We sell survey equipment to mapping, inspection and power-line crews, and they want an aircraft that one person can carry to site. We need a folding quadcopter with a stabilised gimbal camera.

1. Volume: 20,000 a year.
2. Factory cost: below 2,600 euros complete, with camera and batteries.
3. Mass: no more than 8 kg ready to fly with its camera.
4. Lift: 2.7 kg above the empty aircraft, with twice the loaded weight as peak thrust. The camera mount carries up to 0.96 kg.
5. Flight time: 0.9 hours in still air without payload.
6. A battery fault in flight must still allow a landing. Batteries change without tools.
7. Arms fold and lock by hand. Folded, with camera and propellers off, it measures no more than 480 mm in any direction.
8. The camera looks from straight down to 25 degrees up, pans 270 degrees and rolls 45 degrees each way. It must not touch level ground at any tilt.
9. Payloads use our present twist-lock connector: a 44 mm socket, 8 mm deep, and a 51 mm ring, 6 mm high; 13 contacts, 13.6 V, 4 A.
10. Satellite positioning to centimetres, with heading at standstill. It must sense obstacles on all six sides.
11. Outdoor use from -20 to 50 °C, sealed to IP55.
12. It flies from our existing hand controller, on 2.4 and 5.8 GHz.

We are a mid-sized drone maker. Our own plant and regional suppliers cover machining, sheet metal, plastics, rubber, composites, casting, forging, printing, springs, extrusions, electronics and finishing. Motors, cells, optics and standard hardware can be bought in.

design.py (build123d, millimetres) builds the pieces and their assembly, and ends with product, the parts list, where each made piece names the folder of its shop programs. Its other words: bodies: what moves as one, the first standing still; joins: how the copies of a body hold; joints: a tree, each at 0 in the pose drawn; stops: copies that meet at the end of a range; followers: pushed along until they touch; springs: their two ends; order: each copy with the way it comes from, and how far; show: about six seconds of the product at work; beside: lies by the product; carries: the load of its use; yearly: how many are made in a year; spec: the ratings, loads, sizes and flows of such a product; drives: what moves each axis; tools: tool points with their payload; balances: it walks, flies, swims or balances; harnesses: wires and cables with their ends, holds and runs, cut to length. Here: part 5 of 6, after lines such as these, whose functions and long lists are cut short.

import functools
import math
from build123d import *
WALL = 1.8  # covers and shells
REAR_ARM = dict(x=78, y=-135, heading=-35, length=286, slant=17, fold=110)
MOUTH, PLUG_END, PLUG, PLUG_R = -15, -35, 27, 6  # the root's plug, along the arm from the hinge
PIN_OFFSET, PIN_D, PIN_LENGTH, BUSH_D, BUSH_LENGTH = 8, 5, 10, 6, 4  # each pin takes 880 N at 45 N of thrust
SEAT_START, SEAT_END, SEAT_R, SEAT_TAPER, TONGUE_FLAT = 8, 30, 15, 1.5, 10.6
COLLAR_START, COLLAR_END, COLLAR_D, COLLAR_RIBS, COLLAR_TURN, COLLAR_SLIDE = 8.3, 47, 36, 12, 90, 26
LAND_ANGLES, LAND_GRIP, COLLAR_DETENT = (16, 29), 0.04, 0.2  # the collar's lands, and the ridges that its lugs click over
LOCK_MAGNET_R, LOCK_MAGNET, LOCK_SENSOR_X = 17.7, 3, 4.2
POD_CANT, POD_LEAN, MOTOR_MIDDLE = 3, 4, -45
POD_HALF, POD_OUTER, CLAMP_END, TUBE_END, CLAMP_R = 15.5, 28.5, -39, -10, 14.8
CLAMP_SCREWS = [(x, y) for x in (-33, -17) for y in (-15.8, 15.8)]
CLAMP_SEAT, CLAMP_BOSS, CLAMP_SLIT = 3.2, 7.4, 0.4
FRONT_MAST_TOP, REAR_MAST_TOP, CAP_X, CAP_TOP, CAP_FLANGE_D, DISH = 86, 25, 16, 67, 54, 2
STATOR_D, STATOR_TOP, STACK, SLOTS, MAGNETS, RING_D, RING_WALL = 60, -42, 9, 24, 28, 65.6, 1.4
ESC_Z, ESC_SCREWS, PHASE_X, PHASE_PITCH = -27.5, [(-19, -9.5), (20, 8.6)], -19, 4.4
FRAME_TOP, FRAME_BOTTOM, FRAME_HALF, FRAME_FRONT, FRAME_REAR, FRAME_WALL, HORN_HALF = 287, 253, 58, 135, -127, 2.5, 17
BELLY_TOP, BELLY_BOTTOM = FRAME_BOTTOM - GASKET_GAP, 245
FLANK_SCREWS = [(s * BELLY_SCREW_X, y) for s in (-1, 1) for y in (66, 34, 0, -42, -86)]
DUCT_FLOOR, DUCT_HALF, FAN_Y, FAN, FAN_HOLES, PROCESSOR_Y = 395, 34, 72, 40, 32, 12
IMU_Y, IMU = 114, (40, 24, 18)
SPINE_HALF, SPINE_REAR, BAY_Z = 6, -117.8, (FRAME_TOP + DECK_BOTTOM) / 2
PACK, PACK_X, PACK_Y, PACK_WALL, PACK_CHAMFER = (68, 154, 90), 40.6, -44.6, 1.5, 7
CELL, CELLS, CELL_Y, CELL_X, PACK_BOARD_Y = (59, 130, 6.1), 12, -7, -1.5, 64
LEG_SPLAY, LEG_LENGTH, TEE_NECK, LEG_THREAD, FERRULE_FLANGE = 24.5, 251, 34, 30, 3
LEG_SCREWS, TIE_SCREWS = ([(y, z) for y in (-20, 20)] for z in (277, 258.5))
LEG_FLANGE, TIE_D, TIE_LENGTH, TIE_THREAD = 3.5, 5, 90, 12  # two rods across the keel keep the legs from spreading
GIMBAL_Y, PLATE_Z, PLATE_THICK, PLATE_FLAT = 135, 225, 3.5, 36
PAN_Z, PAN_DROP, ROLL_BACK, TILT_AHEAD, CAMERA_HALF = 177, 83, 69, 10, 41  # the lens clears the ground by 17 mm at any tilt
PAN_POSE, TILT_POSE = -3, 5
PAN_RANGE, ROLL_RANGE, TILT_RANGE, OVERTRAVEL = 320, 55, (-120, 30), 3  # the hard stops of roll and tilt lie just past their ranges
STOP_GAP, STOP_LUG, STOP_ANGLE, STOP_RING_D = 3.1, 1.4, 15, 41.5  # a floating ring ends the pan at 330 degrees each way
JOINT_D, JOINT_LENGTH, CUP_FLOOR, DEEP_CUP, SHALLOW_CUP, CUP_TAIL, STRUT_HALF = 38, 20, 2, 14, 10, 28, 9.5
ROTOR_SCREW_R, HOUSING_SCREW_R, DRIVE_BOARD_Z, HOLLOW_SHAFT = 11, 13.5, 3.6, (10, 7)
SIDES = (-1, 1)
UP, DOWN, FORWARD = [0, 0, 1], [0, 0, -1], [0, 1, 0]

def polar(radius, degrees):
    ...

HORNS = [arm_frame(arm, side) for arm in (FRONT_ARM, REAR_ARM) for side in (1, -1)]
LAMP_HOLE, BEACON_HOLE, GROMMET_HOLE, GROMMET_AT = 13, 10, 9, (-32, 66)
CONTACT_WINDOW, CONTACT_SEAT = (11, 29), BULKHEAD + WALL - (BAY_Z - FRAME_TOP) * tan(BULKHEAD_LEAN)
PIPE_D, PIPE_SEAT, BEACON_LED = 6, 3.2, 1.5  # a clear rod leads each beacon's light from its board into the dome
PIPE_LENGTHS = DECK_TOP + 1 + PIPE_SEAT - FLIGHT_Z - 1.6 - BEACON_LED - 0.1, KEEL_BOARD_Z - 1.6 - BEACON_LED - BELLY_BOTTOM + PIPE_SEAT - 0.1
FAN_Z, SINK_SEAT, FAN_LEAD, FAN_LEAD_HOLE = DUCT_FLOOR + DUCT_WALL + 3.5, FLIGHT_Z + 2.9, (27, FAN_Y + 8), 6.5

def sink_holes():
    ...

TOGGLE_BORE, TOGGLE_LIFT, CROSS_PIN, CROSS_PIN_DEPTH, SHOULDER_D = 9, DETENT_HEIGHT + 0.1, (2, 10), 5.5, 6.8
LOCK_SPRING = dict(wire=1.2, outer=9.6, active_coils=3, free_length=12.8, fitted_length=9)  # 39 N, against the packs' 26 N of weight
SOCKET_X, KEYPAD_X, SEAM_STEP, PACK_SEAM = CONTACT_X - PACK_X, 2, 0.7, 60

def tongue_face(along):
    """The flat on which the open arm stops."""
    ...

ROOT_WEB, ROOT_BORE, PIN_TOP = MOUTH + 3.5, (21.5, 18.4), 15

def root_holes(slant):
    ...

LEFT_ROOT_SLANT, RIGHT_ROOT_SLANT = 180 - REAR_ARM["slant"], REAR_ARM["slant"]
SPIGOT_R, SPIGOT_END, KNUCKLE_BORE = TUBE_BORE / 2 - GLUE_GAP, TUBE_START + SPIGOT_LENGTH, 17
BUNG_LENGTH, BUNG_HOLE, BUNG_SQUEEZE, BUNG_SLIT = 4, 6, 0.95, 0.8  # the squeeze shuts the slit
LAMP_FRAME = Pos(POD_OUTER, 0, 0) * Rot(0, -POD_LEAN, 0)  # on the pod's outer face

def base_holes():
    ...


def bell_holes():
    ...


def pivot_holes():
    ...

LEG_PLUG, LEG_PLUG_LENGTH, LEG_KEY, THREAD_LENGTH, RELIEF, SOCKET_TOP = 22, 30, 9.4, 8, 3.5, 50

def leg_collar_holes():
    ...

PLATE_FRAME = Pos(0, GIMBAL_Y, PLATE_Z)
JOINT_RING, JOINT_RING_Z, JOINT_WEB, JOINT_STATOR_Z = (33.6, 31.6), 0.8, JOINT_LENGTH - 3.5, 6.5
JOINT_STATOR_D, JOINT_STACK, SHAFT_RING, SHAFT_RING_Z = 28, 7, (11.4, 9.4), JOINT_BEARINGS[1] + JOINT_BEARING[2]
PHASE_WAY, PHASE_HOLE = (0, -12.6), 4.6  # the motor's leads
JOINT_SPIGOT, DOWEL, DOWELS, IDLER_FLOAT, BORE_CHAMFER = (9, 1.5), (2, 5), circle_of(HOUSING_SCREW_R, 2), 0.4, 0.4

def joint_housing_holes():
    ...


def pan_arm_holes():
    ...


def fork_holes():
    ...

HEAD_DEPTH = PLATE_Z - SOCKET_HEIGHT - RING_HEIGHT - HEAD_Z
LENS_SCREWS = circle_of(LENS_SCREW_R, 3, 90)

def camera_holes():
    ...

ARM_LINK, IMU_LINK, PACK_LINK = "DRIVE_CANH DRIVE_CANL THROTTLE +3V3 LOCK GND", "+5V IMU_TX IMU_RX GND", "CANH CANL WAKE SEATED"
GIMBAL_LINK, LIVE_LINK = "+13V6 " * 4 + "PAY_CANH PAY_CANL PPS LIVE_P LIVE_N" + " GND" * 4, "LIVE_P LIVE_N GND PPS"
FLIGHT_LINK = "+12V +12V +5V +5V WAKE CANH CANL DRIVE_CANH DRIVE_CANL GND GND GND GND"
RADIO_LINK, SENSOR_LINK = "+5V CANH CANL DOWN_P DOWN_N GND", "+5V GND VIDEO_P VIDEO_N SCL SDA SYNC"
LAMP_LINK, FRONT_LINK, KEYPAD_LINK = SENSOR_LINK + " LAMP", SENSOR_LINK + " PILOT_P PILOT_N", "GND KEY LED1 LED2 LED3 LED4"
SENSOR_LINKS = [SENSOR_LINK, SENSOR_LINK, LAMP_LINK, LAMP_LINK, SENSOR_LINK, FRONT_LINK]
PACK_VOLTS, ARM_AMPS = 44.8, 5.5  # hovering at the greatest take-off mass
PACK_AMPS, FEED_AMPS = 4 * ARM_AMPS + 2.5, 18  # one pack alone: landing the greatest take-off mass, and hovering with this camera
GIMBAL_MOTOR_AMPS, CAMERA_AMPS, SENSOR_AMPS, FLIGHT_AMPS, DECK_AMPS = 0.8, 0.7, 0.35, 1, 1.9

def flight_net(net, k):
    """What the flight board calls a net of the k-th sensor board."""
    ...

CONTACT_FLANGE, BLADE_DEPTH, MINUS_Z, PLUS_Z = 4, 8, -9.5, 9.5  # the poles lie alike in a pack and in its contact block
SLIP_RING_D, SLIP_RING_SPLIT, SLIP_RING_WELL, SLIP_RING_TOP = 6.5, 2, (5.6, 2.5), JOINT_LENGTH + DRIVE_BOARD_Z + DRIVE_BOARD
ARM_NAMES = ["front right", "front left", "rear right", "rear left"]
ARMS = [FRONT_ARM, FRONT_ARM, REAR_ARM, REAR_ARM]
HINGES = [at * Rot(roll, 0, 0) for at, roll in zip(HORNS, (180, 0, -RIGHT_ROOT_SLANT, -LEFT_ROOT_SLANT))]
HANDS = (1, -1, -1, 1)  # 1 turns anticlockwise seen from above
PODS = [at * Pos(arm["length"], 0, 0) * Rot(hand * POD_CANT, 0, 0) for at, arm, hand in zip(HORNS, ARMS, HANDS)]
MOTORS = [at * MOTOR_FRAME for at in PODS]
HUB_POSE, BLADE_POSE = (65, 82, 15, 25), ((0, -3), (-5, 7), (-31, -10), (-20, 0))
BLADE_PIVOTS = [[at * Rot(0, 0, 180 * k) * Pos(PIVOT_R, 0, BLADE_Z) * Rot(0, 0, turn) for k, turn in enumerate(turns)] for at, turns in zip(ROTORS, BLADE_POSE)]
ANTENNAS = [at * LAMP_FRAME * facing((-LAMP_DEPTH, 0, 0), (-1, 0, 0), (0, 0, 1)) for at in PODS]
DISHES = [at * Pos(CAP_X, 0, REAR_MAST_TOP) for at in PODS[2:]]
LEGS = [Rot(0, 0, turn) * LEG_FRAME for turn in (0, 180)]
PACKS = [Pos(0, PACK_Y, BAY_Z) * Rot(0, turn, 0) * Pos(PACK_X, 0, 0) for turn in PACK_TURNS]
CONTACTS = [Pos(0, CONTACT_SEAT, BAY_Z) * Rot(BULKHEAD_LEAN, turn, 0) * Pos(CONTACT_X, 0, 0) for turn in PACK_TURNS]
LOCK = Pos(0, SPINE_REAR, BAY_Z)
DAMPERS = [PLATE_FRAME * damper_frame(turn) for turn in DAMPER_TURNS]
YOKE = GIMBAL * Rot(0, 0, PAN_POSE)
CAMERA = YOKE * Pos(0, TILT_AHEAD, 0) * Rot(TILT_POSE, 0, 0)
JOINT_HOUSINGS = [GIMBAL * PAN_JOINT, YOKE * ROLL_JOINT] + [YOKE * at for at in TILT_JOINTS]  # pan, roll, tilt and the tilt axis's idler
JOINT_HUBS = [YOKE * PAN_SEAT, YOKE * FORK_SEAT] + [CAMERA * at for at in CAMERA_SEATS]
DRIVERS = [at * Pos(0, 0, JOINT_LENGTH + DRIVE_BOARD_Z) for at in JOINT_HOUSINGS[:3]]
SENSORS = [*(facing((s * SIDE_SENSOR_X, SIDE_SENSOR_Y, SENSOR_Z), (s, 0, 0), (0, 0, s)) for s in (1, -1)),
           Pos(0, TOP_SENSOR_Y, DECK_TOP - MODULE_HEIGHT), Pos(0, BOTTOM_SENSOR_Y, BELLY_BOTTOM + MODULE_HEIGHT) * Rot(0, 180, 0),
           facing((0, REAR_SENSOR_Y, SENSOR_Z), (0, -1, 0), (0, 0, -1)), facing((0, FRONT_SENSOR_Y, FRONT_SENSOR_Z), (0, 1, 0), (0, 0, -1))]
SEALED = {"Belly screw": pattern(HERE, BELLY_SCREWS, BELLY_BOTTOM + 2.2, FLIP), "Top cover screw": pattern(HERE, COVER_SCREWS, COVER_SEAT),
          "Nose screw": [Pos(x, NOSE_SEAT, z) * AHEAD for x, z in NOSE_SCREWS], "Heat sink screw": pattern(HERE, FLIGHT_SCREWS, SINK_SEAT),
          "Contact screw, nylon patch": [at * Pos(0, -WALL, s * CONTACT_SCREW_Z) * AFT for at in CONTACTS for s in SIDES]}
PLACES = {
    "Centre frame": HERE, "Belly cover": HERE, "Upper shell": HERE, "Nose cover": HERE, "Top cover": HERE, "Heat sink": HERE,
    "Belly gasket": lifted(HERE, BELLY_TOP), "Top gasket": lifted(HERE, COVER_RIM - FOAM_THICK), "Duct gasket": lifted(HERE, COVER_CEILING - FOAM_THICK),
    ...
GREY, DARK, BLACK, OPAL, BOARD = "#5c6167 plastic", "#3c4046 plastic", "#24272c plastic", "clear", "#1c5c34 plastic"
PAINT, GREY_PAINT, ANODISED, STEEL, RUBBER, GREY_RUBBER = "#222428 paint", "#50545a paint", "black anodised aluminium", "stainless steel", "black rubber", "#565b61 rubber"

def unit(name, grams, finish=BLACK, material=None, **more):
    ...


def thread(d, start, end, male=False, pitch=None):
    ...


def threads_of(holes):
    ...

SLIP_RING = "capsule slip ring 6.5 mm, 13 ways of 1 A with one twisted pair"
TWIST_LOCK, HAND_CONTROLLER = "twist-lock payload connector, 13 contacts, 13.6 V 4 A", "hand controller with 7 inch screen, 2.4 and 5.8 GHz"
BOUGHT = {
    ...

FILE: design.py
    "Camera lens": unit("35 mm f/2.8 lens with leaf shutter and hood", 180, "#1b1c20 paint", threads=[thread(2, (x, 0, z), (x, 5, z)) for x, z in LENS_SCREWS]),
    "Gimbal dowel": unit("dowel pin %d m6 x %d, ISO 8734" % DOWEL, 0.1, STEEL, "stainless steel 420"),
    "Gimbal diamond pin": unit("diamond locating pin %d m6 x %d" % DOWEL, 0.1, STEEL, "stainless steel 420"),
    "Slip ring case": unit(SLIP_RING, 2.5, STEEL), "Slip ring rotor": unit(SLIP_RING, 0.5),
    **{f"{name} light pipe": unit(f"clear polycarbonate light pipe {PIPE_D} x {length:.0f}", 1, OPAL, "PC") for name, length in zip(("Upper", "Lower"), PIPE_LENGTHS)},
    "Lens contact block": unit("row of seven spring contacts for a lens mount, 1 A", 0.6),
    "Image sensor": unit("45 megapixel full-frame image sensor module", 24),
    "Controller body": unit(HAND_CONTROLLER, 1120, "#4a5058 plastic"), "Controller screen": unit(HAND_CONTROLLER, 80, "#0b0e16 plastic"),
    "Controller stick": unit(HAND_CONTROLLER, 3, "aluminium"), "Controller antenna": unit(HAND_CONTROLLER, 22, DARK),
}
THREADS = {
    "Front hinge root": threads_of(root_holes(0)), "Right rear hinge root": threads_of(root_holes(RIGHT_ROOT_SLANT)), "Left rear hinge root": threads_of(root_holes(LEFT_ROOT_SLANT)),
    "Motor base": threads_of(base_holes()), "Motor bell": threads_of(bell_holes()), "Pivot bush": threads_of(pivot_holes()), "Heat sink": threads_of(sink_holes()),
    "Pan motor housing": threads_of(joint_housing_holes()), "Gimbal motor housing": threads_of(joint_housing_holes()),
    "Pan arm": threads_of(pan_arm_holes()), "Roll fork": threads_of(fork_holes()), "Camera body": threads_of(camera_holes()),
    "Leg collar": threads_of(leg_collar_holes()), "Leg socket": [thread(LEG_THREAD, (0, 0, 0), (0, 0, THREAD_LENGTH), True, 1.5)],
}


def every(*names):
    return [f"{name}-{k + 1}" for name in names for k in range(len(PLACES[name]))]


def share(name, k, among):
    """The copies that belong to the k-th of several like assemblies."""
    each = len(PLACES[name]) // among
    return every(name)[k * each:(k + 1) * each]


def point(frame, x=0, y=0, z=0):
    return [round(v, 3) for v in (frame * Pos(x, y, z)).position]


def way(frame, x=0, y=0, z=0):
    return [round(v, 6) for v in (frame * Pos(x, y, z)).position - frame.position]


ROOTS, TUBES = every("Front hinge root", "Right rear hinge root", "Left rear hinge root"), every("Front arm tube", "Rear arm tube")
MASTS, ANTENNA_BOARDS = every("Front mast", "Rear mast"), every("Front antenna board", "Rear antenna board")
BLADES = [share("Propeller blade " + hand, k, 2) for hand, k in (("CCW", 0), ("CW", 0), ("CW", 1), ("CCW", 1))]
SENSOR_NAMES = every("Side sensor board", "Lamp and sensor board", "Rear sensor board", "Front sensor board")
SENSOR_MODULES = [[*every("Side vision camera", "Vision camera")[2 * k:2 * k + 2], finder] for k, finder in enumerate(every("Rangefinder", "Rear rangefinder", "Front rangefinder"))]
SENSOR_MODULES[5].append("Pilot camera-1")
SENSOR_SEALS = {2: share("Lens O-ring", 0, 3), 3: share("Lens O-ring", 1, 3), 5: share("Lens O-ring", 2, 3) + ["Pilot camera O-ring-1"]}
STEREO_BRACKETS = dict(zip((0, 1, 4), every("Side stereo bracket", "Rear stereo bracket")))
HOUSINGS = every("Pan motor housing", "Gimbal motor housing")
CONTROLLER_PARTS = every("Controller body", "Controller screen", "Controller stick", "Controller antenna")
BLADE_FOLD = (-126, 118)
COLLAR_TRAVEL = [arm["length"] + CLAMP_SCREWS[0][0] - CLAMP_BOSS / 2 - COLLAR_END for arm in ARMS]

bodies, joins, joints, stops, drives = {"airframe": ["Centre frame-1"]}, [], [], [], []

for k, name in enumerate(ARM_NAMES):
    n, mine = k + 1, lambda *pieces: [copy for piece in pieces for copy in share(piece, k, 4)]
    aerial = [copy for piece in ("Antenna dish", "Antenna cap", "Satellite antenna", "Dish screw") for copy in share(piece, k - 2, 2)] if k > 1 else []
    bodies[f"{name} arm"] = [TUBES[k], MASTS[k], ANTENNA_BOARDS[k], *aerial, *mine(
        "Arm knuckle", "Hinge bush", "Collar O-ring", "Tube bung", "Pod housing", "Clamp screw", "Pod lamp lens", "Motor base", "Motor stator", "Motor bearing outer ring", "Bearing spacer",
        "Motor retaining ring", "Motor screw, thread lock", "Speed controller board", "Drive thermal pad", "Speed controller screw, thread lock")]
    bodies[f"{name} collar"] = mine("Arm collar", "Lock magnet")
    bodies[f"{name} rotor"] = mine("Motor bell", "Motor shaft", "Motor magnet ring", "Motor bearing inner ring", "Shaft washer", "Shaft screw, thread lock", "Propeller hub",
                                   "Hub screw, thread lock", "Hub plate", "Pivot bush", "Pivot washer", "Pivot wave spring", "Pivot screw, thread lock")
    joins += [[f"Arm knuckle-{n}", TUBES[k], "glue"], [f"Lock magnet-{n}", f"Arm collar-{n}", "glue"],
              [f"Horn cap-{n}", "Centre frame-1", "weld"], [ROOTS[k], "Centre frame-1", "glue"],  # a sealant; socket and screws carry the arm
              [f"Lock sensor-{n}", ROOTS[k], "glue"], [f"Pod lamp lens-{n}", f"Pod housing-{n}", "glue"], [ANTENNA_BOARDS[k], f"Pod lamp lens-{n}", "glue"],
              [f"Motor stator-{n}", f"Motor base-{n}", "glue"], [f"Motor magnet ring-{n}", f"Motor bell-{n}", "glue"], [f"Motor shaft-{n}", f"Motor bell-{n}", "press"],
              [f"Drive thermal pad-{n}", f"Motor base-{n}", "glue"], [f"Root bung-{n}", ROOTS[k], "press"], [f"Tube bung-{n}", TUBES[k], "press"],
              *[[copy, f"Motor base-{n}", "press"] for copy in mine("Motor bearing outer ring")], *[[copy, f"Motor shaft-{n}", "glue"] for copy in mine("Motor bearing inner ring")],
              *[[copy, f"Propeller hub-{n}", "press"] for copy in mine("Pivot bush")],
              *[[copy, f"Arm knuckle-{n}", "press"] for copy in mine("Hinge bush")], *[[copy, ROOTS[k], "press"] for copy in mine("Hinge pin")]]
    if aerial:
        joins += [[aerial[1], aerial[0], "weld"], [aerial[2], aerial[0], "glue"]]
    joints += [
        {"name": f"{name} fold", "type": "hinge", "on": "airframe", "moves": f"{name} arm", "at": point(HINGES[k], y=PIN_OFFSET), "axis": way(HINGES[k], z=1),
         "range": [0, ARMS[k]["fold"]], "holds_by": [mine("Hinge pin")[0], mine("Hinge bush")[0]]},
        {"name": f"{name} collar", "type": "turn-slide", "on": f"{name} arm", "moves": f"{name} collar", "at": point(HINGES[k], x=SEAT_END), "axis": way(HINGES[k], x=1),
         "range": {"turn": [0, COLLAR_TURN], "slide": [-COLLAR_DETENT, COLLAR_TRAVEL[k]]}, "after": {f"{name} collar.slide": -COLLAR_DETENT, f"{name} collar.turn": COLLAR_TURN},
         "holds_by": [f"Collar O-ring-{n}", f"Arm collar-{n}"]},
        {"name": f"{name} rotor", "type": "hinge", "on": f"{name} arm", "moves": f"{name} rotor", "at": point(MOTORS[k], z=MOTOR_MIDDLE), "axis": way(MOTORS[k], z=HANDS[k])}]
    for b, copy in enumerate(BLADES[k]):
        bodies[f"{name} blade {b + 1}"] = [copy]
        joints.append({"name": f"{name} blade {b + 1}", "type": "hinge", "on": f"{name} rotor", "moves": f"{name} blade {b + 1}", "at": point(BLADE_PIVOTS[k][b]),
                       "axis": way(MOTORS[k], z=HANDS[k]), "range": [end - HANDS[k] * BLADE_POSE[k][b] for end in BLADE_FOLD], "holds_by": [mine("Pivot washer")[2 * b], copy]})
    stops.append({"joint": f"{name} fold", "at": 0, "between": [f"Arm knuckle-{n}", ROOTS[k]]})
    drives.append({"joint": f"{name} rotor", "by": [f"Motor stator-{n}", f"Motor magnet ring-{n}"], "rated": 0.8, "peak": 1.5, "speed": 30000})


def stowed(k):
    """Collar released, and the blades laid together, pointing away from the hinge."""
    name, hand = ARM_NAMES[k], HANDS[k]
    return {f"{name} collar.turn": COLLAR_TURN, f"{name} collar.slide": COLLAR_SLIDE, f"{name} rotor": hand * (90 - HUB_POSE[k]),
            f"{name} blade 1": hand * (-80 - BLADE_POSE[k][0]), f"{name} blade 2": hand * (80 - BLADE_POSE[k][1])}


for k, name in enumerate(ARM_NAMES):  # the rear arms fold first
    first = {**stowed(k + 2), f"{ARM_NAMES[k + 2]} fold": REAR_ARM["fold"]} if k < 2 else {}
    next(joint for joint in joints if joint["name"] == f"{name} fold")["after"] = {**first, **stowed(k)}

bodies["battery toggle"] = ["Battery toggle-1", "Toggle shaft-1", "Toggle pin-1"]
joins.append(["Toggle pin-1", "Toggle shaft-1", "press"])
joints.append({"name": "battery lock", "type": "turn-slide", "on": "airframe", "moves": "battery toggle", "at": point(LOCK), "axis": [0, 1, 0],
               "range": {"turn": [0, 90], "slide": [-TOGGLE_LIFT, 0]}, "holds_by": ["Battery toggle-1", "Lock plate-1"]})
springs = [{"copy": "Lock spring-1", "from": ["airframe", point(LOCK)], "to": ["battery toggle", point(LOCK, y=LOCK_SPRING["fitted_length"])]}]
followers = [{"joint": "battery lock.slide", "between": ["Battery toggle-1", "Lock plate-1"], "toward": 1}]  # the spring draws the toggle into its detents
stops += [{"joint": "battery lock.turn", "at": end, "between": ["Battery toggle-1", "Lock plate-1"]} for end in (0, 90)]
stops.append({"joint": "battery lock.slide", "at": -TOGGLE_LIFT, "between": ["Toggle shaft-1", "Lock plate-1"]})
for k, name in enumerate(("right battery", "left battery")):
    n, cells, pads = k + 1, share("Battery cell", k, 2), share("Cell pad", k, 2)
    bodies[name] = [f"{piece}-{n}" for piece in ("Battery lower case", "Battery upper case", "Battery board", "Battery socket", "Charge keypad", "Cell heater")] + cells + pads
    joins += [[f"Battery upper case-{n}", f"Battery lower case-{n}", "weld"], [f"Battery socket-{n}", f"Battery board-{n}", "solder"],
              [f"Charge keypad-{n}", f"Battery lower case-{n}", "glue"], [pads[0], f"Battery lower case-{n}", "glue"], [pads[1], f"Battery upper case-{n}", "glue"],
              [f"Cell heater-{n}", cells[CELLS // 2], "glue"], [f"Cell heater-{n}", f"Battery board-{n}", "solder"], [f"Battery socket-{n}", f"Battery lower case-{n}", "glue"],
              *[[a, b, "glue"] for a, b in zip([pads[0], *cells], [*cells, pads[1]])], *[[cell, f"Battery board-{n}", "solder"] for cell in cells]]
    joints.append({"name": name, "type": "slide", "on": "airframe", "moves": name, "at": point(PACKS[k]), "axis": [0, -1, 0], "range": [0, PACK[1] + 20],
                   "after": {"battery lock.turn": 90}, "comes_out": True})


def locating_pins(k):
    return [f"Gimbal dowel-{k + 1}", f"Gimbal diamond pin-{k + 1}"]


def joint_parts(k, side):
    """The fixed or the turning half of one of the gimbal's joints."""
    case, race, *drive = {"fixed": (HOUSINGS[k], "Gimbal bearing outer ring", "Gimbal stator", "Gimbal driver board", "Driver screw, thread lock"),
                          "turning": (f"Gimbal motor hub-{k + 1}", "Gimbal bearing inner ring", "Gimbal magnet ring", "Gimbal retaining ring", "Encoder magnet")}[side]
    spacer = [f"Gimbal bearing spacer-{k + 1}", *locating_pins(k)] if side == "fixed" else []
    return [case, *share(race, k, 4), *spacer, *[copy for piece in drive for copy in share(piece, k, 3)]]


bodies["pan arm"] = ["Pan arm-1", "Pan arm cover-1", "Slip ring rotor-1", "Gimbal cap-1", "Gimbal cap-3", *share("Yoke screw, thread lock", 0, 2), *joint_parts(0, "turning"), *joint_parts(1, "fixed")]
bodies["roll fork"] = [*every("Roll fork", "Fork cover", "Roll weight", "Idler screw, thread lock"), "Gimbal cap-2", "Gimbal cap-4", "Gimbal cap-5", *share("Yoke screw, thread lock", 1, 2),
                       *joint_parts(1, "turning"), *joint_parts(2, "fixed"), *joint_parts(3, "fixed")]
bodies["camera"] = [*every("Camera body", "Camera back", "Camera lens", "Camera board", "Image sensor", "Camera board screw, thread lock", "Camera back screw, thread lock", "Lens screw, thread lock", "Tilt hub screw, thread lock",
                           "Card cover", "Balance weight", "Lens contact block"),
                    *joint_parts(2, "turning"), *joint_parts(3, "turning")]
joints += [
    {"name": "gimbal pan", "type": "hinge", "on": "airframe", "moves": "pan arm", "at": point(JOINT_HOUSINGS[0]), "axis": [0, 0, 1], "range": [s * PAN_RANGE - PAN_POSE for s in SIDES]},
    {"name": "gimbal roll", "type": "hinge", "on": "pan arm", "moves": "roll fork", "at": point(JOINT_HOUSINGS[1]), "axis": way(YOKE, y=1), "range": [-ROLL_RANGE, ROLL_RANGE]},
    {"name": "gimbal tilt", "type": "hinge", "on": "roll fork", "moves": "camera", "at": point(CAMERA), "axis": way(YOKE, x=1), "range": [end - TILT_POSE for end in TILT_RANGE]}]
bodies["pan stop ring"], STOP_RING_TURN = ["Pan stop ring-1"], 180 - STOP_ANGLE
joints.append({"name": "pan stop ring", "type": "hinge", "on": "airframe", "moves": "pan stop ring", "at": point(JOINT_HOUSINGS[0], z=STOP_GAP), "axis": [0, 0, 1],
               "range": [-STOP_RING_TURN, STOP_RING_TURN]})
followers.append({"joint": "pan stop ring", "between": ["Pan stop ring-1", "Pan arm-1"], "pushed": True})
stops += [{"joint": "pan stop ring", "at": s * STOP_RING_TURN, "between": ["Pan stop ring-1", HOUSINGS[0]]} for s in SIDES]
for k in range(4):
    n = k + 1
    joins += [[copy, HOUSINGS[k], "press"] for copy in share("Gimbal bearing outer ring", k, 4)]
    joins += [[copy, HOUSINGS[k], "glue"] for copy in locating_pins(k)]  # m6 in H7, with retaining compound
    joins += [[copy, f"Gimbal motor hub-{n}", "glue"] for copy in share("Gimbal bearing inner ring", k, 4)]
for n, name in enumerate(("gimbal pan", "gimbal roll", "gimbal tilt"), 1):
    joins += [[f"Gimbal stator-{n}", HOUSINGS[n - 1], "glue"], [f"Gimbal magnet ring-{n}", f"Gimbal motor hub-{n}", "glue"], [f"Encoder magnet-{n}", f"Gimbal motor hub-{n}", "glue"]]
    drives.append({"joint": name, "by": [f"Gimbal stator-{n}", f"Gimbal magnet ring-{n}"], "rated": 0.1, "peak": 0.2, "speed": 90})

joins += [[module, name, "solder"] for name, modules in zip(SENSOR_NAMES, SENSOR_MODULES) for module in modules]
joins += [[camera, bracket, "glue"] for k, bracket in STEREO_BRACKETS.items() for camera in SENSOR_MODULES[k][:2]]
# The masts, the side and rear lenses, the contact blocks, the spine and the gimbal's caps and covers are bedded in a sealant that peels for service
joins += [[mast_copy, under, "glue"] for piece in ("Pod housing", "Pod lamp lens") for mast_copy, under in zip(MASTS, every(piece))]
joins += [[module, "Upper shell-1", "glue"] for k in (0, 1, 4) for module in SENSOR_MODULES[k]]
joins += [[part, "Upper shell-1", "glue"] for part in every("Battery contact block", "Spine")] + [["Spine-1", "Centre frame-1", "glue"]]
joins += [[gasket, f"{carrier}-1", "glue"] for name, carrier in (("Belly", "Belly cover"), ("Top", "Top cover"), ("Duct", "Top cover"), ("Drain", "Upper shell"),
                                                                ("Nose foot", "Centre frame"), ("Nose seam", "Nose cover")) for gasket in every(f"{name} gasket")]
joins += [[lens, cover, "glue"] for k, cover in enumerate(("Top cover-1", "Belly cover-1")) for lens in share("Beacon lens", k, 2) + share("Lamp lens", k, 2)]
joins += [[pipe, lens, "glue"] for pipe, lens in zip(every("Upper light pipe", "Lower light pipe"), every("Beacon lens"))]
joins += [["Slip ring case-1", "Gimbal driver board-1", "glue"], ["Slip ring rotor-1", "Gimbal motor hub-1", "glue"], ["Roll weight-1", "Roll fork-1", "glue"],
          ["Lens contact block-1", "Camera board-1", "solder"]]
joins += [[loop, damper, "tie"] for loop, damper in zip(every("Safety loop"), every("Damper")[::3])]
joins += [[plug, "Top cover-1", "snap"] for plug in every("Port cover", "Power button")]
joins += [["Vision processor-1", "Flight board-1", "solder"], ["Processor thermal pad-1", "Vision processor-1", "glue"], ["Inertial module-1", "Centre frame-1", "glue"],
          ["Pressure vent-1", "Centre frame-1", "glue"],
          ["Link module-1", "Radio board-1", "solder"], ["Card cover-1", "Camera body-1", "snap"], ["Balance weight-1", "Camera back-1", "glue"],
          ["Image sensor-1", "Camera board-1", "solder"], ["Pan arm cover-1", "Pan arm-1", "glue"], *[[cover, "Roll fork-1", "glue"] for cover in every("Fork cover")],
          *[[f"Gimbal cap-{n}", "Pan arm-1" if n in (1, 3) else "Roll fork-1", "glue"] for n in range(1, 6)]]
for n in (1, 2):
    joins += [[f"Strut ferrule-{n}", f"Leg strut-{n}", "glue"], [f"Skid tee-{n}", f"Leg strut-{n}", "glue"], [f"Skid tube-{n}", f"Skid tee-{n}", "glue"],
              *[[foot, f"Skid tube-{n}", "press"] for foot in share("Foot", n - 1, 2)]]


# ---------------------------------------------------------------- order of assembly
def put(what, frame=Location(), x=0, y=0, z=0, travel=40, **more):
    """One step; x, y, z is the side of the frame that it comes from."""
    step = {"put": [what] if isinstance(what, str) else what, **more}
    return {**step, "from": way(frame, x, y, z), "travel": travel} if (x or y or z) else step


def group(name, *steps):
    return {"group": name, "steps": list(steps)}


def sealed(screw, **side):
    """A set of screws, each on its sealing washer."""
    owners = [name for name, seats in SEALED.items() for _ in seats]
    return [put([washer for washer, owner in zip(every("Sealing washer"), owners) if owner == screw], **side), put(every(screw), **side)]


def sensor_group(k):
    return group(f"sensor {k}", put(SENSOR_NAMES[k]), put(SENSOR_MODULES[k], SENSORS[k], z=1), put({**SENSOR_SEALS, **STEREO_BRACKETS}[k], SENSORS[k], z=1))


def arm_steps(k):
    n, name, hinge, motor, pod = k + 1, ARM_NAMES[k], HINGES[k], MOTORS[k], PODS[k]
    mine = lambda piece: share(piece, k, 4)
    bearings = [list(rings) for rings in zip(mine("Motor bearing outer ring"), mine("Motor bearing inner ring"))]
    return [
        group(f"{name} bell", put(f"Motor bell-{n}"), put(f"Motor shaft-{n}", motor, z=1), put(f"Motor magnet ring-{n}", motor, z=1)),
        group(f"{name} lamp", put(ANTENNA_BOARDS[k]), put(f"Pod lamp lens-{n}", pod * LAMP_FRAME, x=1)),
        group(f"{name} pod", put(f"Motor base-{n}"), put(bearings[0], motor, z=-1), put(f"Bearing spacer-{n}", motor, z=-1), put(bearings[1], motor, z=-1),
              put(f"Motor retaining ring-{n}", motor, z=-1), put(f"Motor stator-{n}", motor, z=-1), put(f"@{name} bell", motor, z=-1), put(f"Shaft washer-{n}", motor, z=1), put(mine("Shaft screw, thread lock"), motor, z=1),
              put(f"Drive thermal pad-{n}", motor, z=1), put(f"Speed controller board-{n}", motor, z=1), put(mine("Speed controller screw, thread lock"), motor, z=1),
              put(f"Pod housing-{n}", pod, z=1), put(mine("Motor screw, thread lock"), motor, z=1), put(f"@{name} lamp", motor, z=1)),
        group(f"{name} collar", put(f"Arm collar-{n}"), put(f"Lock magnet-{n}", hinge, x=-1)),
        group(f"{name} boom", put(f"Arm knuckle-{n}"), *[put(bush, hinge, z=s) for bush, s in zip(mine("Hinge bush"), (1, -1))], put(f"Collar O-ring-{n}", hinge, x=1, travel=60),
              put(f"@{name} collar", hinge, x=1, travel=80, turn={"at": point(hinge), "axis": way(hinge, x=1), "angle": COLLAR_TURN}),
              put(TUBES[k], hinge, x=1, travel=50), put(f"Tube bung-{n}", hinge, x=1), put(f"@{name} pod", pod, z=-1), *mast_steps(k)),
        group(f"{name} root", put(ROOTS[k]), put(f"Root bung-{n}", hinge, x=-1), put(f"Lock sensor-{n}", hinge, y=1)),
        put(f"@{name} root", hinge, x=1), put(mine("Root screw, thread lock")[:3], z=1), put(mine("Root screw, thread lock")[3:], z=-1),
        put(f"@{name} boom", hinge, x=1, travel=60), *[put(pin, hinge, z=s) for pin, s in zip(mine("Hinge pin"), (1, -1))]]


def mast_steps(k):
    pod, n = PODS[k], k - 1
    aerial = [put(f"Antenna dish-{n}", pod, z=1), put(share("Dish screw", k - 2, 2), pod, z=1), put(f"Satellite antenna-{n}", pod, z=1),
              put(f"Antenna cap-{n}", pod, z=1, travel=50)] if k > 1 else []
    return [put(MASTS[k], pod, z=1, travel=100), put(share("Clamp screw", k, 4), pod, z=1), *aerial]


def propeller_steps(k):
    """A propeller is built and balanced on the bench, and goes on with two screws."""
    mine, motor, name = lambda piece: share(piece, k, 4), MOTORS[k], f"{ARM_NAMES[k]} propeller"
    layers = [mine("Pivot washer")[::2], BLADES[k], mine("Pivot washer")[1::2], mine("Pivot wave spring"), mine("Hub plate"), mine("Pivot screw, thread lock")]
    return [group(name, put(mine("Propeller hub")), put(mine("Pivot bush"), motor, z=1), *[put(layer, motor, z=-1, travel=30) for layer in layers]),
            put(f"@{name}", motor, z=-1, travel=30), put(mine("Hub screw, thread lock"), motor, z=-1, travel=30)]


def leg_steps(k):
    n, leg = k + 1, LEGS[k]
    return [group(f"leg {n}", put(f"Skid tee-{n}"), put(f"Skid tube-{n}", leg, y=1, travel=200), *[put(foot, leg, y=s) for foot, s in zip(share("Foot", k, 2), (1, -1))],
                  put(f"Leg strut-{n}", leg, z=1), put(f"Leg collar-{n}", leg, z=1), put(f"Leg O-ring-{n}", leg, z=1), put(f"Strut ferrule-{n}", leg, z=1, travel=50)),
            put(f"@leg {n}", leg, z=-1)]


def battery_steps(k):
    n, pack, cells, pads = k + 1, PACKS[k], share("Battery cell", k, 2), share("Cell pad", k, 2)
    return [group(f"pack board {n}", put(f"Battery board-{n}"), put(f"Battery socket-{n}", pack, y=1), put(f"Cell heater-{n}", pack, y=-1)),
            group(f"cell stack {n}", put(cells[0]), *[put(cell, pack, z=1) for cell in cells[1:]], put(f"@pack board {n}", pack, y=1, travel=150)),
            group(f"battery {n}", put(f"Battery lower case-{n}"), put(pads[0], pack, z=1, travel=60), put(f"@cell stack {n}", pack, z=1, travel=60), put(pads[1], pack, z=1),
                  put(f"Charge keypad-{n}", pack, y=-1), put(f"Battery upper case-{n}", pack, z=1, travel=60)),
            put(f"@battery {n}", y=-1, travel=180)]


def joint_group(k):
    n, at = k + 1, JOINT_HOUSINGS[k]
    first, second = (put(list(rings), at, z=1) for rings in zip(share("Gimbal bearing outer ring", k, 4), share("Gimbal bearing inner ring", k, 4)))
    return group(f"joint {n}", put(HOUSINGS[k]), first, put(f"Gimbal bearing spacer-{n}", at, z=1), second, *([put(f"Gimbal stator-{n}", at, z=-1)] if k < 3 else []))


def joint_steps(k):
    """A joint is stacked along its axis, on the link that it turns."""
    n, at = k + 1, JOINT_HOUSINGS[k]
    hub = [f"Gimbal motor hub-{n}", every("Yoke screw, thread lock", "Tilt hub screw, thread lock")[3 * k:3 * n]]
    rest = [f"Gimbal magnet ring-{n}", f"@joint {n}", f"Gimbal retaining ring-{n}"] if k < 3 else [f"@joint {n}"]
    return [put(layer, at, z=1) for layer in hub + rest]


def driver_steps(k):
    layers = [f"Encoder magnet-{k + 1}", f"Gimbal driver board-{k + 1}", share("Driver screw, thread lock", k, 3)] if k < 3 else [every("Idler screw, thread lock"), "Roll weight-1"]
    return [put(layer, JOINT_HOUSINGS[k], z=1) for layer in [locating_pins(k), *layers]]


gimbal_steps = [
    *[joint_group(k) for k in range(4)],
    group("head", put("Pan arm-1"), put("Pan stop ring-1", z=1), *joint_steps(0), put("Gimbal head-1", z=1), *driver_steps(0), put(every("Slip ring case", "Slip ring rotor"), z=1),
          put("Payload ring-1", z=1), put(every("Head screw, thread lock"), z=-1), put("Gimbal cap-1", z=-1)),
    group("imager", put("Camera board-1"), put(["Image sensor-1", "Lens contact block-1"], CAMERA, y=1)),
    group("camera back", put("Camera back-1"), put("Balance weight-1", CAMERA, y=1)),
    group("camera", put("Camera body-1"), put("Card cover-1", CAMERA, z=-1), put("Camera lens-1", CAMERA, y=1), put(every("Lens screw, thread lock"), CAMERA, y=-1, travel=75),
          *joint_steps(2), *joint_steps(3), put("@imager", CAMERA, y=-1, travel=75), put(every("Camera board screw, thread lock"), CAMERA, y=-1, travel=65),
          put("@camera back", CAMERA, y=-1), put(every("Camera back screw, thread lock"), CAMERA, y=-1)),
    group("gimbal", put("Roll fork-1"), *joint_steps(1), put("Gimbal cap-2", YOKE, y=1), put("@camera", YOKE, y=1, travel=90), *driver_steps(2), *driver_steps(3),
          put("@head", z=1, travel=60), *driver_steps(1), put("Gimbal cap-3", YOKE, y=-1),
          put("Gimbal cap-4", YOKE, x=1), put("Gimbal cap-5", YOKE, x=-1), put("Pan arm cover-1", YOKE, x=1), put(every("Fork cover"), z=-1))]

order = [
    put("Centre frame-1"), put(every("Horn cap"), z=-1), put("Spine-1", z=1), put(every("Spine screw")[:3], z=-1, travel=50),
    group("radio", put("Radio board-1"), put("Link module-1", z=-1)),
    put("Power board-1", z=-1), put("@radio", z=-1), put(every("Keel board screw"), z=-1), put(every("Tie rod"), z=-1),
    *[put(share(piece, k, 2), x=side) for k, side in enumerate((1, -1)) for piece in ("Leg socket", "Leg screw", "Tie screw, thread lock")],
    *[step for k in range(4) for step in arm_steps(k)],
    *[sensor_group(k) for k in range(6)], put("@sensor 3", z=-1), put(every("Sensor screw")[2:4], z=-1),
    put("Nose foot gasket-1", z=1, travel=110), put("Upper shell-1", z=1, travel=110), put(every("Drain gasket"), z=1),
    put(every("Spine screw")[3:], z=1), put(every("Shell screw"), z=1, travel=130),
    put(every("Battery contact block"), y=1, travel=90), *sealed("Contact screw, nylon patch", y=-1, travel=170), put("Inertial module-1", z=1),
    put("@sensor 0", path=[[-15, 0, 0], [0, 0, 40]]), put("@sensor 1", path=[[15, 0, 0], [0, 0, 40]]), put("@sensor 4", path=[[0, 7, 0], [0, 0, 40]]),
    put(every("Stereo bracket screw"), z=1), put("@sensor 2", z=1), put(every("Sensor screw")[:2], z=1),
    put("Flight board-1", z=1), put("Vision processor-1", z=1), put("Processor thermal pad-1", z=1),
    group("nose", put("Nose cover-1"), put(every("Nose seam gasket"), y=-1), put("@sensor 5", y=-1, travel=50), put(every("Sensor screw")[4:], y=-1)),
    put("@nose", y=1, travel=50), *sealed("Nose screw", y=1, travel=50),
    group("cooler", put("Heat sink-1"), put("Fan grommet-1", z=1), put("Cooling fan-1", z=1), put(every("Fan screw, thread lock"), z=1)), put("@cooler", z=1), *sealed("Heat sink screw", z=1),
    group("top", put("Top cover-1"), put(["Beacon lens-1", "Lamp lens-1", "Lamp lens-2", *every("Port cover", "Power button")], z=1),
          put(["Top gasket-1", "Duct gasket-1", "Upper light pipe-1"], z=-1)),
    put("@top", z=1), *sealed("Top cover screw", z=1),
    group("mount", put("Damper plate-1"), put("Payload socket-1", z=-1), put(every("Socket screw, thread lock"), z=1), *[put(f"Damper-{k + 1}", at, z=1) for k, at in enumerate(DAMPERS)],
          put("Front gimbal bracket-1", z=1), put("Rear gimbal bracket-1", z=1), put(every("Safety loop"), in_place="threaded")),
    group("belly", put("Belly cover-1"), put(["Beacon lens-2", "Lamp lens-3", "Lamp lens-4", "Grommet-1"], z=-1), put(["Belly gasket-1", "Lower light pipe-1"], z=1),
          put("@mount", z=-1, travel=60), put(every("Rear bracket screw"), z=-1, travel=12)),
    put("@belly", z=-1, travel=60), *sealed("Belly screw", z=-1), put(every("Front bracket screw"), y=1),
    put("Pressure vent-1", y=-1), put("Tail cover-1", y=-1), put(every("Tail screw"), y=-1),
    *leg_steps(0), *leg_steps(1),
    *gimbal_steps, put("@gimbal", z=-1, travel=20),
    *[step for k in range(4) for step in propeller_steps(k)],
    *battery_steps(0), *battery_steps(1),
    group("battery lock", put("Toggle shaft-1"), put("Lock spring-1", y=-1), put("Lock plate-1", y=-1), put("Battery toggle-1", y=-1), put("Toggle pin-1", z=1)),
    put("@battery lock", y=-1), put(every("Lock screw"), y=-1),
    put(CONTROLLER_PARTS, y=-1),
]


# ---------------------------------------------------------------- wiring
# VBAT, 44.8 V: two packs, each fused at 50 A and switched on its plus side, with 60 A plugs; braking current flows back into them. 22 A hovering, 65 A for seconds.
#   On one pack the aircraft lands, and holds its peak to 40 A; two minutes of 24.5 A warm a feed by 16 K. Each pack's heater hangs on its own board.
#   Each lift motor has a speed controller in its pod, on the arm harness behind a slow 25 A fuse, with 30 A plugs: 5.5 A hovering, 16 A for seconds.
# The power board has three converters, each behind its own fuse on VBAT:
#   +13V6, fused at 4 A: through the gimbal feed and the slip ring to the three drivers with their motors and encoders, and the camera; 3.1 A on four contacts a pole.
#   +12V, fused at 2.5 A: to the flight board, which makes 5 V of it for vision processor, beacon, fan and sensors; each of their leads has its own fuse.
#   +5V, fused at 2 A: flight controller, inertial module and radio only; 1 A.
# +3V3: made on each board; the power board's feeds the four lock sensors. Each pack's is always on, and the power key wakes it over WAKE.
# Three CAN buses: DRIVE for the lift motors, PAY for the gimbal, behind the power board's controller, and one for packs, radio and power board.
#   THROTTLE is each motor's backup line. Every pair is twisted. There is no stop button: the sticks stop the motors.
COLOURS = {"+5V": "red", "+12V": "violet", "+13V6": "red", "+3V3": "orange", "GND": "black", "RED": "red", "GREEN": "green",
           **{bus + line: colour for bus in ("", "DRIVE_", "PAY_") for line, colour in (("CANH", "yellow"), ("CANL", "green"))}}
COAX = {"kind": "coax", "d": 1.13}
POWER, RADIO, FLIGHT = "Power board-1", "Radio board-1", "Flight board-1"


def plug(board_copy, ref, **more):
    return {"board": board_copy, "ref": ref, "keyed": "label", **more}


def lead(copy, frame, at, out, row, pitch, **more):
    return {"on": copy, "by": "lead", "at": point(frame, *at), "out": way(frame, *out), "row": way(frame, *row), "pitch": pitch, **more}


def stuck(copy, at, along, by="tape"):
    return {"by": by, "on": copy, "at": at, "along": along}


def boss_tape(side, z):
    """On a boss of the centre frame, for a screw of the belly cover."""
    x, y = FLANK_SCREWS[1]
    return stuck("Centre frame-1", [side * (abs(x) - 4.6), y, z], FORWARD)


def rib_tape(side, z):
    """On the rib behind a leg, above the tie rod."""
    return stuck("Centre frame-1", [side * (TIE_LENGTH / 2 - 1.8), LEG_SCREWS[0][0], z], FORWARD)


def pin_to_pin(nets, start, end, size, amps=0.0, rename=lambda net: net):
    """One wire for each net of a link; the supply and ground wires carry the amps."""
    return [[net if rename(net) == net else f"{net}>{rename(net)}", f"{start}.{k}", f"{end}.{k}", f"{size} {COLOURS.get(net, 'white')}", amps if net[0] in "+GR" else 0.01]
            for k, net in enumerate(nets.split(), 1)]


def phases(size, amps):
    return [[net, f"motor.{k}", f"drive.{k}", f"{size} black", amps] for k, net in enumerate("UVW", 1)]

def arm_harness(k):
    """Supply, bus and aerial leads from the keel through the hinge and the tube to the pod, and the lead of the collar's lock sensor."""
    n, s, front, horn, hinge, pod = k + 1, 1 - 2 * (k % 2), k < 2, HORNS[k], HINGES[k], PODS[k]
    drive, right = f"Speed controller board-{n}", lambda x, y, z: [s * x, y, z]
    lamp = f"@{ARM_NAMES[k]} lamp"  # the pod is wired on the bench; the keel's plugs go on once the leads are threaded
    ends = {"supply": plug(POWER, f"J{3 + k}", fitted_in_place=True), "signal": plug(POWER, f"J{7 + k}", fitted_in_place=True),
            "radio": plug(RADIO, f"J{n}", exit=FORWARD if front else [s, 0, 0]),
            "drive": plug(drive, "J1", out=way(MOTORS[k], z=1), after=drive), "bus": plug(drive, "J3", after=lamp),
            "aerial": plug(ANTENNA_BOARDS[k], "J2", exit=way(ANTENNAS[k], y=-1), after=lamp),
            "lock": lead(f"Lock sensor-{n}", hinge, (LOCK_SENSOR_X - 3.5, tongue_face(0) + 0.9, 0), (-1, 0, 0), (0, 0, 1), 1)}
    holds = {"keel": {"at": right(31, 66, 272) if front else right(33, -82, 267), "along": FORWARD},
             "root": {"by": f"Root bung-{n}", "at": point(horn, PLUG_END + BUNG_LENGTH / 2), "along": way(horn, x=1)},
             "pod": {"by": f"Tube bung-{n}", "at": point(pod, TUBE_END - BUNG_LENGTH / 2), "along": way(pod, x=1)},
             **({"rib": rib_tape(s, 269), "boss": boss_tape(s, 267)} if front else {})}
    runs = [["supply", 24 if front else 34, "keel"], ["signal", 70, right(28, 22 if front else -34, 264.5), "keel"], ["keel", 65 if front else 44, point(horn, PLUG_END - 14), "root"],
            ["radio", 70, right(21, -56, 268), "rib", 60, "boss", 42, "keel"] if front else ["radio", 45, right(35, -94, 272), "root"],
            ["lock", 37, point(hinge, ROOT_WEB, -5.5), "root"],
            {"via": ["root", 360 if front else 330, point(hinge), point(hinge, SPIGOT_END), "pod"], "cover": "braid"},
            ["pod", 35, "drive"], ["pod", 40, point(pod, 8, -7, -9), "bus"], ["pod", 40, point(pod, 12, 0, -1), "aerial"]]
    wires = [[f"ARM{n}>VBAT", "supply.2", "drive.1", "AWG16 silicone red", ARM_AMPS], ["GND", "supply.1", "drive.2", "AWG16 silicone black", ARM_AMPS],
             [f"THROTTLE{n}>THROTTLE", "signal.3", "bus.3", "AWG28 PTFE blue", 0.01],
             *[[net, f"signal.{3 + pin}", f"lock.{pin}", f"AWG30 PTFE {COLOURS.get(net, 'white')}", 0.01] for pin, net in enumerate(("+3V3", f"LOCK{n}", "GND"), 1)]]
    cables = [{**COAX, "from": "radio", "to": "aerial"},
              {"kind": "2x0.08 twisted pair", "d": 1.4, "from": "signal", "to": "bus", "cores": [[net, str(pin), str(pin), COLOURS[net], 0.05] for pin, net in enumerate(ARM_LINK.split()[:2], 1)]}]
    if not front:
        ends["receiver"] = plug(RADIO, f"J{3 + k}", exit=[s, 0, 0])
        ends["satellite"] = lead(f"Satellite antenna-{k - 1}", DISHES[k - 2], (-6, 0, DISH + 2.4), (0, 0, -1), (0, 1, 0), 1, by="solder", after=f"Dish screw-{2 * k - 2}")
        runs += [["receiver", 36, right(34, -101, 272), "root"], ["pod", 85, point(pod, 8, 8, -12), point(pod, 12, 8, 6), "satellite"]]
        cables.append({**COAX, "from": "receiver", "to": "satellite"})
    return {"name": f"{ARM_NAMES[k]} arm", "after": share("Hinge pin", k, 4)[1], "ends": ends, "holds": holds, "runs": runs, "wires": wires, "cables": cables}


def pod_harnesses(k):
    n, motor = k + 1, MOTORS[k]
    drive = f"Speed controller board-{n}"
    return [{"name": f"{ARM_NAMES[k]} motor", "after": drive, "runs": [{"via": ["motor", 13, "drive"], "cover": "sleeve"}], "wires": phases("AWG18 silicone", 8.9),
             "ends": {"motor": lead(f"Motor stator-{n}", motor, (PHASE_X, 0, STATOR_TOP + 2.5), (0, 0, 1), (0, 1, 0), PHASE_PITCH), "drive": plug(drive, "J2", out=way(motor, z=-1))}},
            {"name": f"{ARM_NAMES[k]} lamp", "after": f"@{ARM_NAMES[k]} lamp", "ends": {"drive": plug(drive, "J4"), "lamp": plug(ANTENNA_BOARDS[k], "J1")},
             "runs": [["drive", 30, point(PODS[k], 12, 3, -15), "lamp"]], "wires": pin_to_pin("RED GND GREEN", "drive", "lamp", "AWG30 PTFE", 0.1)}]


def battery_harnesses(k):
    n, s, pack, side = k + 1, 1 - 2 * k, PACKS[k], ("right", "left")[k]
    rear, flank = 3 - PACK[1] / 2, CELL_X + CELL[0] / 2 + 1.2
    feed = {"name": f"{side} battery feed", "after": f"Contact screw, nylon patch-{2 * n}",
            "ends": {"block": lead(f"Battery contact block-{n}", CONTACTS[k], (0, CONTACT_FLANGE + 3, 0), (0, 1, 0), (0, 0, -1), (PLUS_Z - MINUS_Z) / 5),  # pin 1 is plus
                     "supply": plug(POWER, f"J{n}"), "data": plug(POWER, f"J{10 + n}")},
            "holds": {"fork": {"at": [s * 15, 70, 298], "along": UP}},
            "runs": [["block", 52, "fork"], ["fork", 42, "supply"], ["fork", 110, [s * 17, 62, 264], [s * 15, 20, 264], "data"]],
            "wires": [[f"PACK{n}", "block.1", "supply.2", "AWG12 silicone red", FEED_AMPS], ["GND", "block.6", "supply.1", "AWG12 silicone black", FEED_AMPS],
                      *[[net, f"block.{pin + 1}", f"data.{pin}", f"AWG28 PTFE {COLOURS.get(net, 'white')}", 0.01] for pin, net in enumerate(f"{PACK_LINK}{n}".split(), 1)]]}
    keypad = {"name": f"{side} battery keypad", "after": f"Charge keypad-{n}",
              "ends": {"keypad": lead(f"Charge keypad-{n}", pack, (KEYPAD_X + 2.3, rear, 0), (1, 0, 0), (0, 0, 1), 0.65), "board": plug(f"Battery board-{n}", "J2")},
              "holds": {"tape": stuck(share("Battery cell", k, 2)[CELLS // 2], point(pack, flank, CELL_Y, CELL[2] / 2), FORWARD)},
              "runs": [["keypad", 90, point(pack, flank - 4, rear), point(pack, flank + 1, rear + 8), "tape", 95, point(pack, flank + 1, PACK_BOARD_Y), point(pack, flank - 6, PACK_BOARD_Y + 6), "board"]],
              "wires": pin_to_pin(KEYPAD_LINK, "keypad", "board", "AWG32 PTFE", 0.02)}
    return [feed, keypad]


def riser(name, end, ref, link, amps, x, holds, *in_keel, rename=lambda net: net):
    """A lead from the keel through the window and up the bulkhead, long enough to be plugged before the flight board is put in."""
    return {"name": name, "after": "Inertial module-1", "ends": {"keel": end, "flight": plug(FLIGHT, ref)},
            "holds": {**holds, "bulkhead": stuck("Upper shell-1", [x, CONTACT_SEAT + 1.8, BAY_Z], UP)},
            "runs": [{"via": ["keel", *in_keel, "boss", 162, [math.copysign(40, x), 74, 259], [math.copysign(24, x), 88, 262], [x, 84, 275], [x, 72, 296], "bulkhead"], "cover": "tape"},
                     ["bulkhead", 90, [2 * x, 72, 358], "flight"]],
            "wires": pin_to_pin(link, "keel", "flight", "AWG28 PTFE", amps, rename)}


def sensor_lead(k, name, after, length, *way_round):
    return {"name": f"{name} sensors", "after": after, "ends": {"sensor": plug(SENSOR_NAMES[k], "J1"), "flight": plug(FLIGHT, f"J{k + 1}")},
            "runs": [["sensor", length, *way_round, "flight"]], "wires": pin_to_pin(SENSOR_LINKS[k], "sensor", "flight", "AWG32 PTFE", SENSOR_AMPS, lambda net: flight_net(net, k))}


def contact_amps(motors):
    """On each of a gimbal link's four contacts a pole, with so many motors and the camera behind it."""
    return round((motors * GIMBAL_MOTOR_AMPS + CAMERA_AMPS) / 4, 2)


def gimbal_link(name, after, motors, start, end, *run, **holds):
    return {"name": name, "after": after, "ends": {"in": start, "out": end}, "holds": holds, "runs": [["in", *run, "out"]],
            "wires": pin_to_pin(GIMBAL_LINK, "in", "out", "AWG30 PTFE flex", contact_amps(motors))}


def bunch(copy, frame, at, out, **more):
    """The thirteen leads of a payload part, which leave it four abreast."""
    exit_at = frame * Plane(at, z_dir=out).location
    pins = {str(k + 1): point(exit_at, (k % 4 - 1.5) * 0.7, (k // 4 - 1.5) * 0.7) for k in range(len(GIMBAL_LINK.split()))}
    return {"on": copy, "by": "lead", "at": point(exit_at), "out": way(exit_at, z=1), "pins": pins, **more}


def gimbal_motor_lead(k):
    n, at = k + 1, JOINT_HOUSINGS[k]
    return {"name": f"gimbal motor {n}", "after": f"Gimbal driver board-{n}", "runs": [["motor", 9.5, "drive"]], "wires": phases("AWG30 PTFE", 0.7),
            "ends": {"motor": lead(f"Gimbal stator-{n}", at, (*PHASE_WAY, JOINT_STATOR_Z + JOINT_STACK + 1), (0, 0, 1), (1, 0, 0), 0.8), "drive": plug(f"Gimbal driver board-{n}", "J3", out=way(at, z=-1))}}


PAN_DRIVER, ROLL_DRIVER, TILT_DRIVER = every("Gimbal driver board")
harnesses = [
    *[arm_harness(k) for k in range(4)], *[harness for k in range(4) for harness in pod_harnesses(k)], *battery_harnesses(0), *battery_harnesses(1),
    riser("flight supply", plug(POWER, "J13"), "J7", FLIGHT_LINK, 1, 1, {"boss": boss_tape(1, 261)}, 52, [38, 20, 264]),
    riser("radio bus", plug(RADIO, "J7"), "J8", RADIO_LINK, 0.6, 7, {"rib": rib_tape(1, 264.5), "boss": boss_tape(1, 255)}, 85, [12, -58, 264], "rib", 60, [42, 20, 264]),
    riser("downward sensors", plug(SENSOR_NAMES[3], "J1", after=SENSOR_MODULES[3][-1]), "J4", LAMP_LINK, SENSOR_AMPS, -6, {"rib": rib_tape(-1, 264.5), "boss": boss_tape(-1, 260)}, 66, [-20, -45, 261], "rib", 60, [-42, 20, 264],
          rename=lambda net: flight_net(net, 3)),
    {"name": "inertial module", "after": "Inertial module-1", "runs": [["module", 130, [36, 90, 325], [42, 66, 345], "flight"]], "wires": pin_to_pin(IMU_LINK, "module", "flight", "AWG28 PTFE", 0.2),
     "ends": {"module": {"on": "Inertial module-1", "by": "JST GH 4", "at": [12, IMU_Y - 6, FRAME_TOP + IMU[2]], "out": UP, "row": [1, 0, 0]}, "flight": plug(FLIGHT, "J9")}},
    sensor_lead(0, "right", FLIGHT, 45, [39, 56, 392], [35, 68, 390]), sensor_lead(1, "left", FLIGHT, 45, [-39, 56, 392], [-35, 68, 390]),
    sensor_lead(2, "upward", FLIGHT, 32, [22, -93, 387]), sensor_lead(4, "rear", FLIGHT, 32), sensor_lead(5, "front", "@nose", 65),
    {"name": "fan", "after": "Nose screw-1", "ends": {"fan": lead("Cooling fan-1", Pos(0, FAN_Y, FAN_Z), (FAN / 2 - 0.2, 0, 5), (1, 0, 0), (0, 1, 0), 1), "flight": plug(FLIGHT, "J10", fitted_in_place=True)},
     "runs": [["fan", 66, [*FAN_LEAD, DUCT_FLOOR + 4], [*FAN_LEAD, DUCT_FLOOR - 3], "flight"]],
     "wires": [["+5V_FAN", "fan.1", "flight.1", "AWG30 PTFE red", 0.2], ["FAN_K", "fan.2", "flight.2", "AWG30 PTFE black", 0.2]]},
    {"name": "live view", "after": "Keel board screw-1", "ends": {"power": plug(POWER, "J15"), "radio": plug(RADIO, "J9")},
     "runs": [{"via": ["power", 84, [-4, -36, 261], [-13, -78, 264], "radio"], "cover": "twisted"}], "wires": pin_to_pin(LIVE_LINK, "power", "radio", "AWG30 PTFE", 0.01)},
    {"name": "gimbal feed", "after": "Rear bracket screw-1",  # threaded through the grommet, and plugged while the belly is held off
     "ends": {"supply": plug(POWER, "J14", fitted_in_place=True), "socket": bunch("Payload socket-1", PLATE_FRAME, (0, -9.5, PLATE_THICK + 3), (0, -1, 0))},
     "holds": {"grommet": {"by": "Grommet-1", "at": [*GROMMET_AT, BELLY_BOTTOM + WALL / 2], "along": UP}},
     "runs": [["supply", 104, [-30, 18, 252], [-26, 36, 254], [-30, 56, 264], "grommet", 132, [-33, 68, 208], [-20, 76, 193], [-5, 87, 207], [0, 103, 229], "socket"]],
     "cables": [{"kind": "13x0.08 cable", "d": 4.2, "from": "supply", "to": "socket",
                 "cores": [[net, str(pin), str(pin), COLOURS.get(net, "white"), 1 if net[0] in "+G" else 0.01] for pin, net in enumerate(GIMBAL_LINK.split(), 1)]}]},
    gimbal_link("payload ring", "Slip ring case-1", 3, bunch("Payload ring-1", DRIVERS[0], (0, 8, HEAD_DEPTH - DRIVE_BOARD_Z), (0, 0, -1)), plug(PAN_DRIVER, "J1"),
                50, *[point(DRIVERS[0], *polar(11, angle), 7) for angle in (150, 200, 250)]),
    gimbal_link("slip ring", "Slip ring case-1", 2, plug(PAN_DRIVER, "J2"), bunch("Slip ring case-1", JOINT_HOUSINGS[0], (0, 0, SLIP_RING_TOP - SLIP_RING_WELL[1]), (0, 0, 1)), 9),
    gimbal_link("pan to roll", "Driver screw, thread lock-4", 2, bunch("Slip ring rotor-1", JOINT_HUBS[0], (0, 0, 0), (0, 0, -1)), plug(ROLL_DRIVER, "J1", fitted_in_place=True), 122,
                point(YOKE, 0, -20, PAN_DROP - 5.5), point(YOKE, -3, 16 - ROLL_BACK, PAN_DROP - 6.5), "glue", 45, point(YOKE, -2, -ROLL_BACK - JOINT_LENGTH - 9, 24), point(DRIVERS[1], 0, -4, 6.5),
                glue=stuck("Pan arm-1", point(YOKE, -6.3, -ROLL_BACK - JOINT_LENGTH - 7, 36), UP, "glue")),
    gimbal_link("roll to tilt", "Driver screw, thread lock-4", 1, plug(ROLL_DRIVER, "J2", fitted_in_place=True), plug(TILT_DRIVER, "J1", fitted_in_place=True), 78,
                point(JOINT_HOUSINGS[1], z=JOINT_LENGTH), point(JOINT_HOUSINGS[1]), point(YOKE, 20, 5.5 - ROLL_BACK), "glue", 100,
                point(YOKE, 67, 25 - ROLL_BACK, 3), point(YOKE, 70, TILT_AHEAD - 22), point(DRIVERS[2], 0, -4, 6.5),
                glue=stuck("Roll fork-1", point(YOKE, 42, 5.2 - ROLL_BACK, 6.3), way(YOKE, x=1), "glue")),
    gimbal_link("tilt to camera", "Idler screw, thread lock-1", 0, plug(TILT_DRIVER, "J2", fitted_in_place=True), plug("Camera board-1", "J1", after="Camera board screw, thread lock-1"), 65,
                point(JOINT_HOUSINGS[2], z=JOINT_LENGTH), point(CAMERA, CAMERA_HALF - 10)),
    *[gimbal_motor_lead(k) for k in range(3)],
]


def rotors_at(turns):
    return {f"{name} rotor": 360 * turns for name in ARM_NAMES}


BLADES_OUT = {f"{name} blade {b + 1}": -HANDS[k] * BLADE_POSE[k][b] for k, name in enumerate(ARM_NAMES) for b in range(2)}
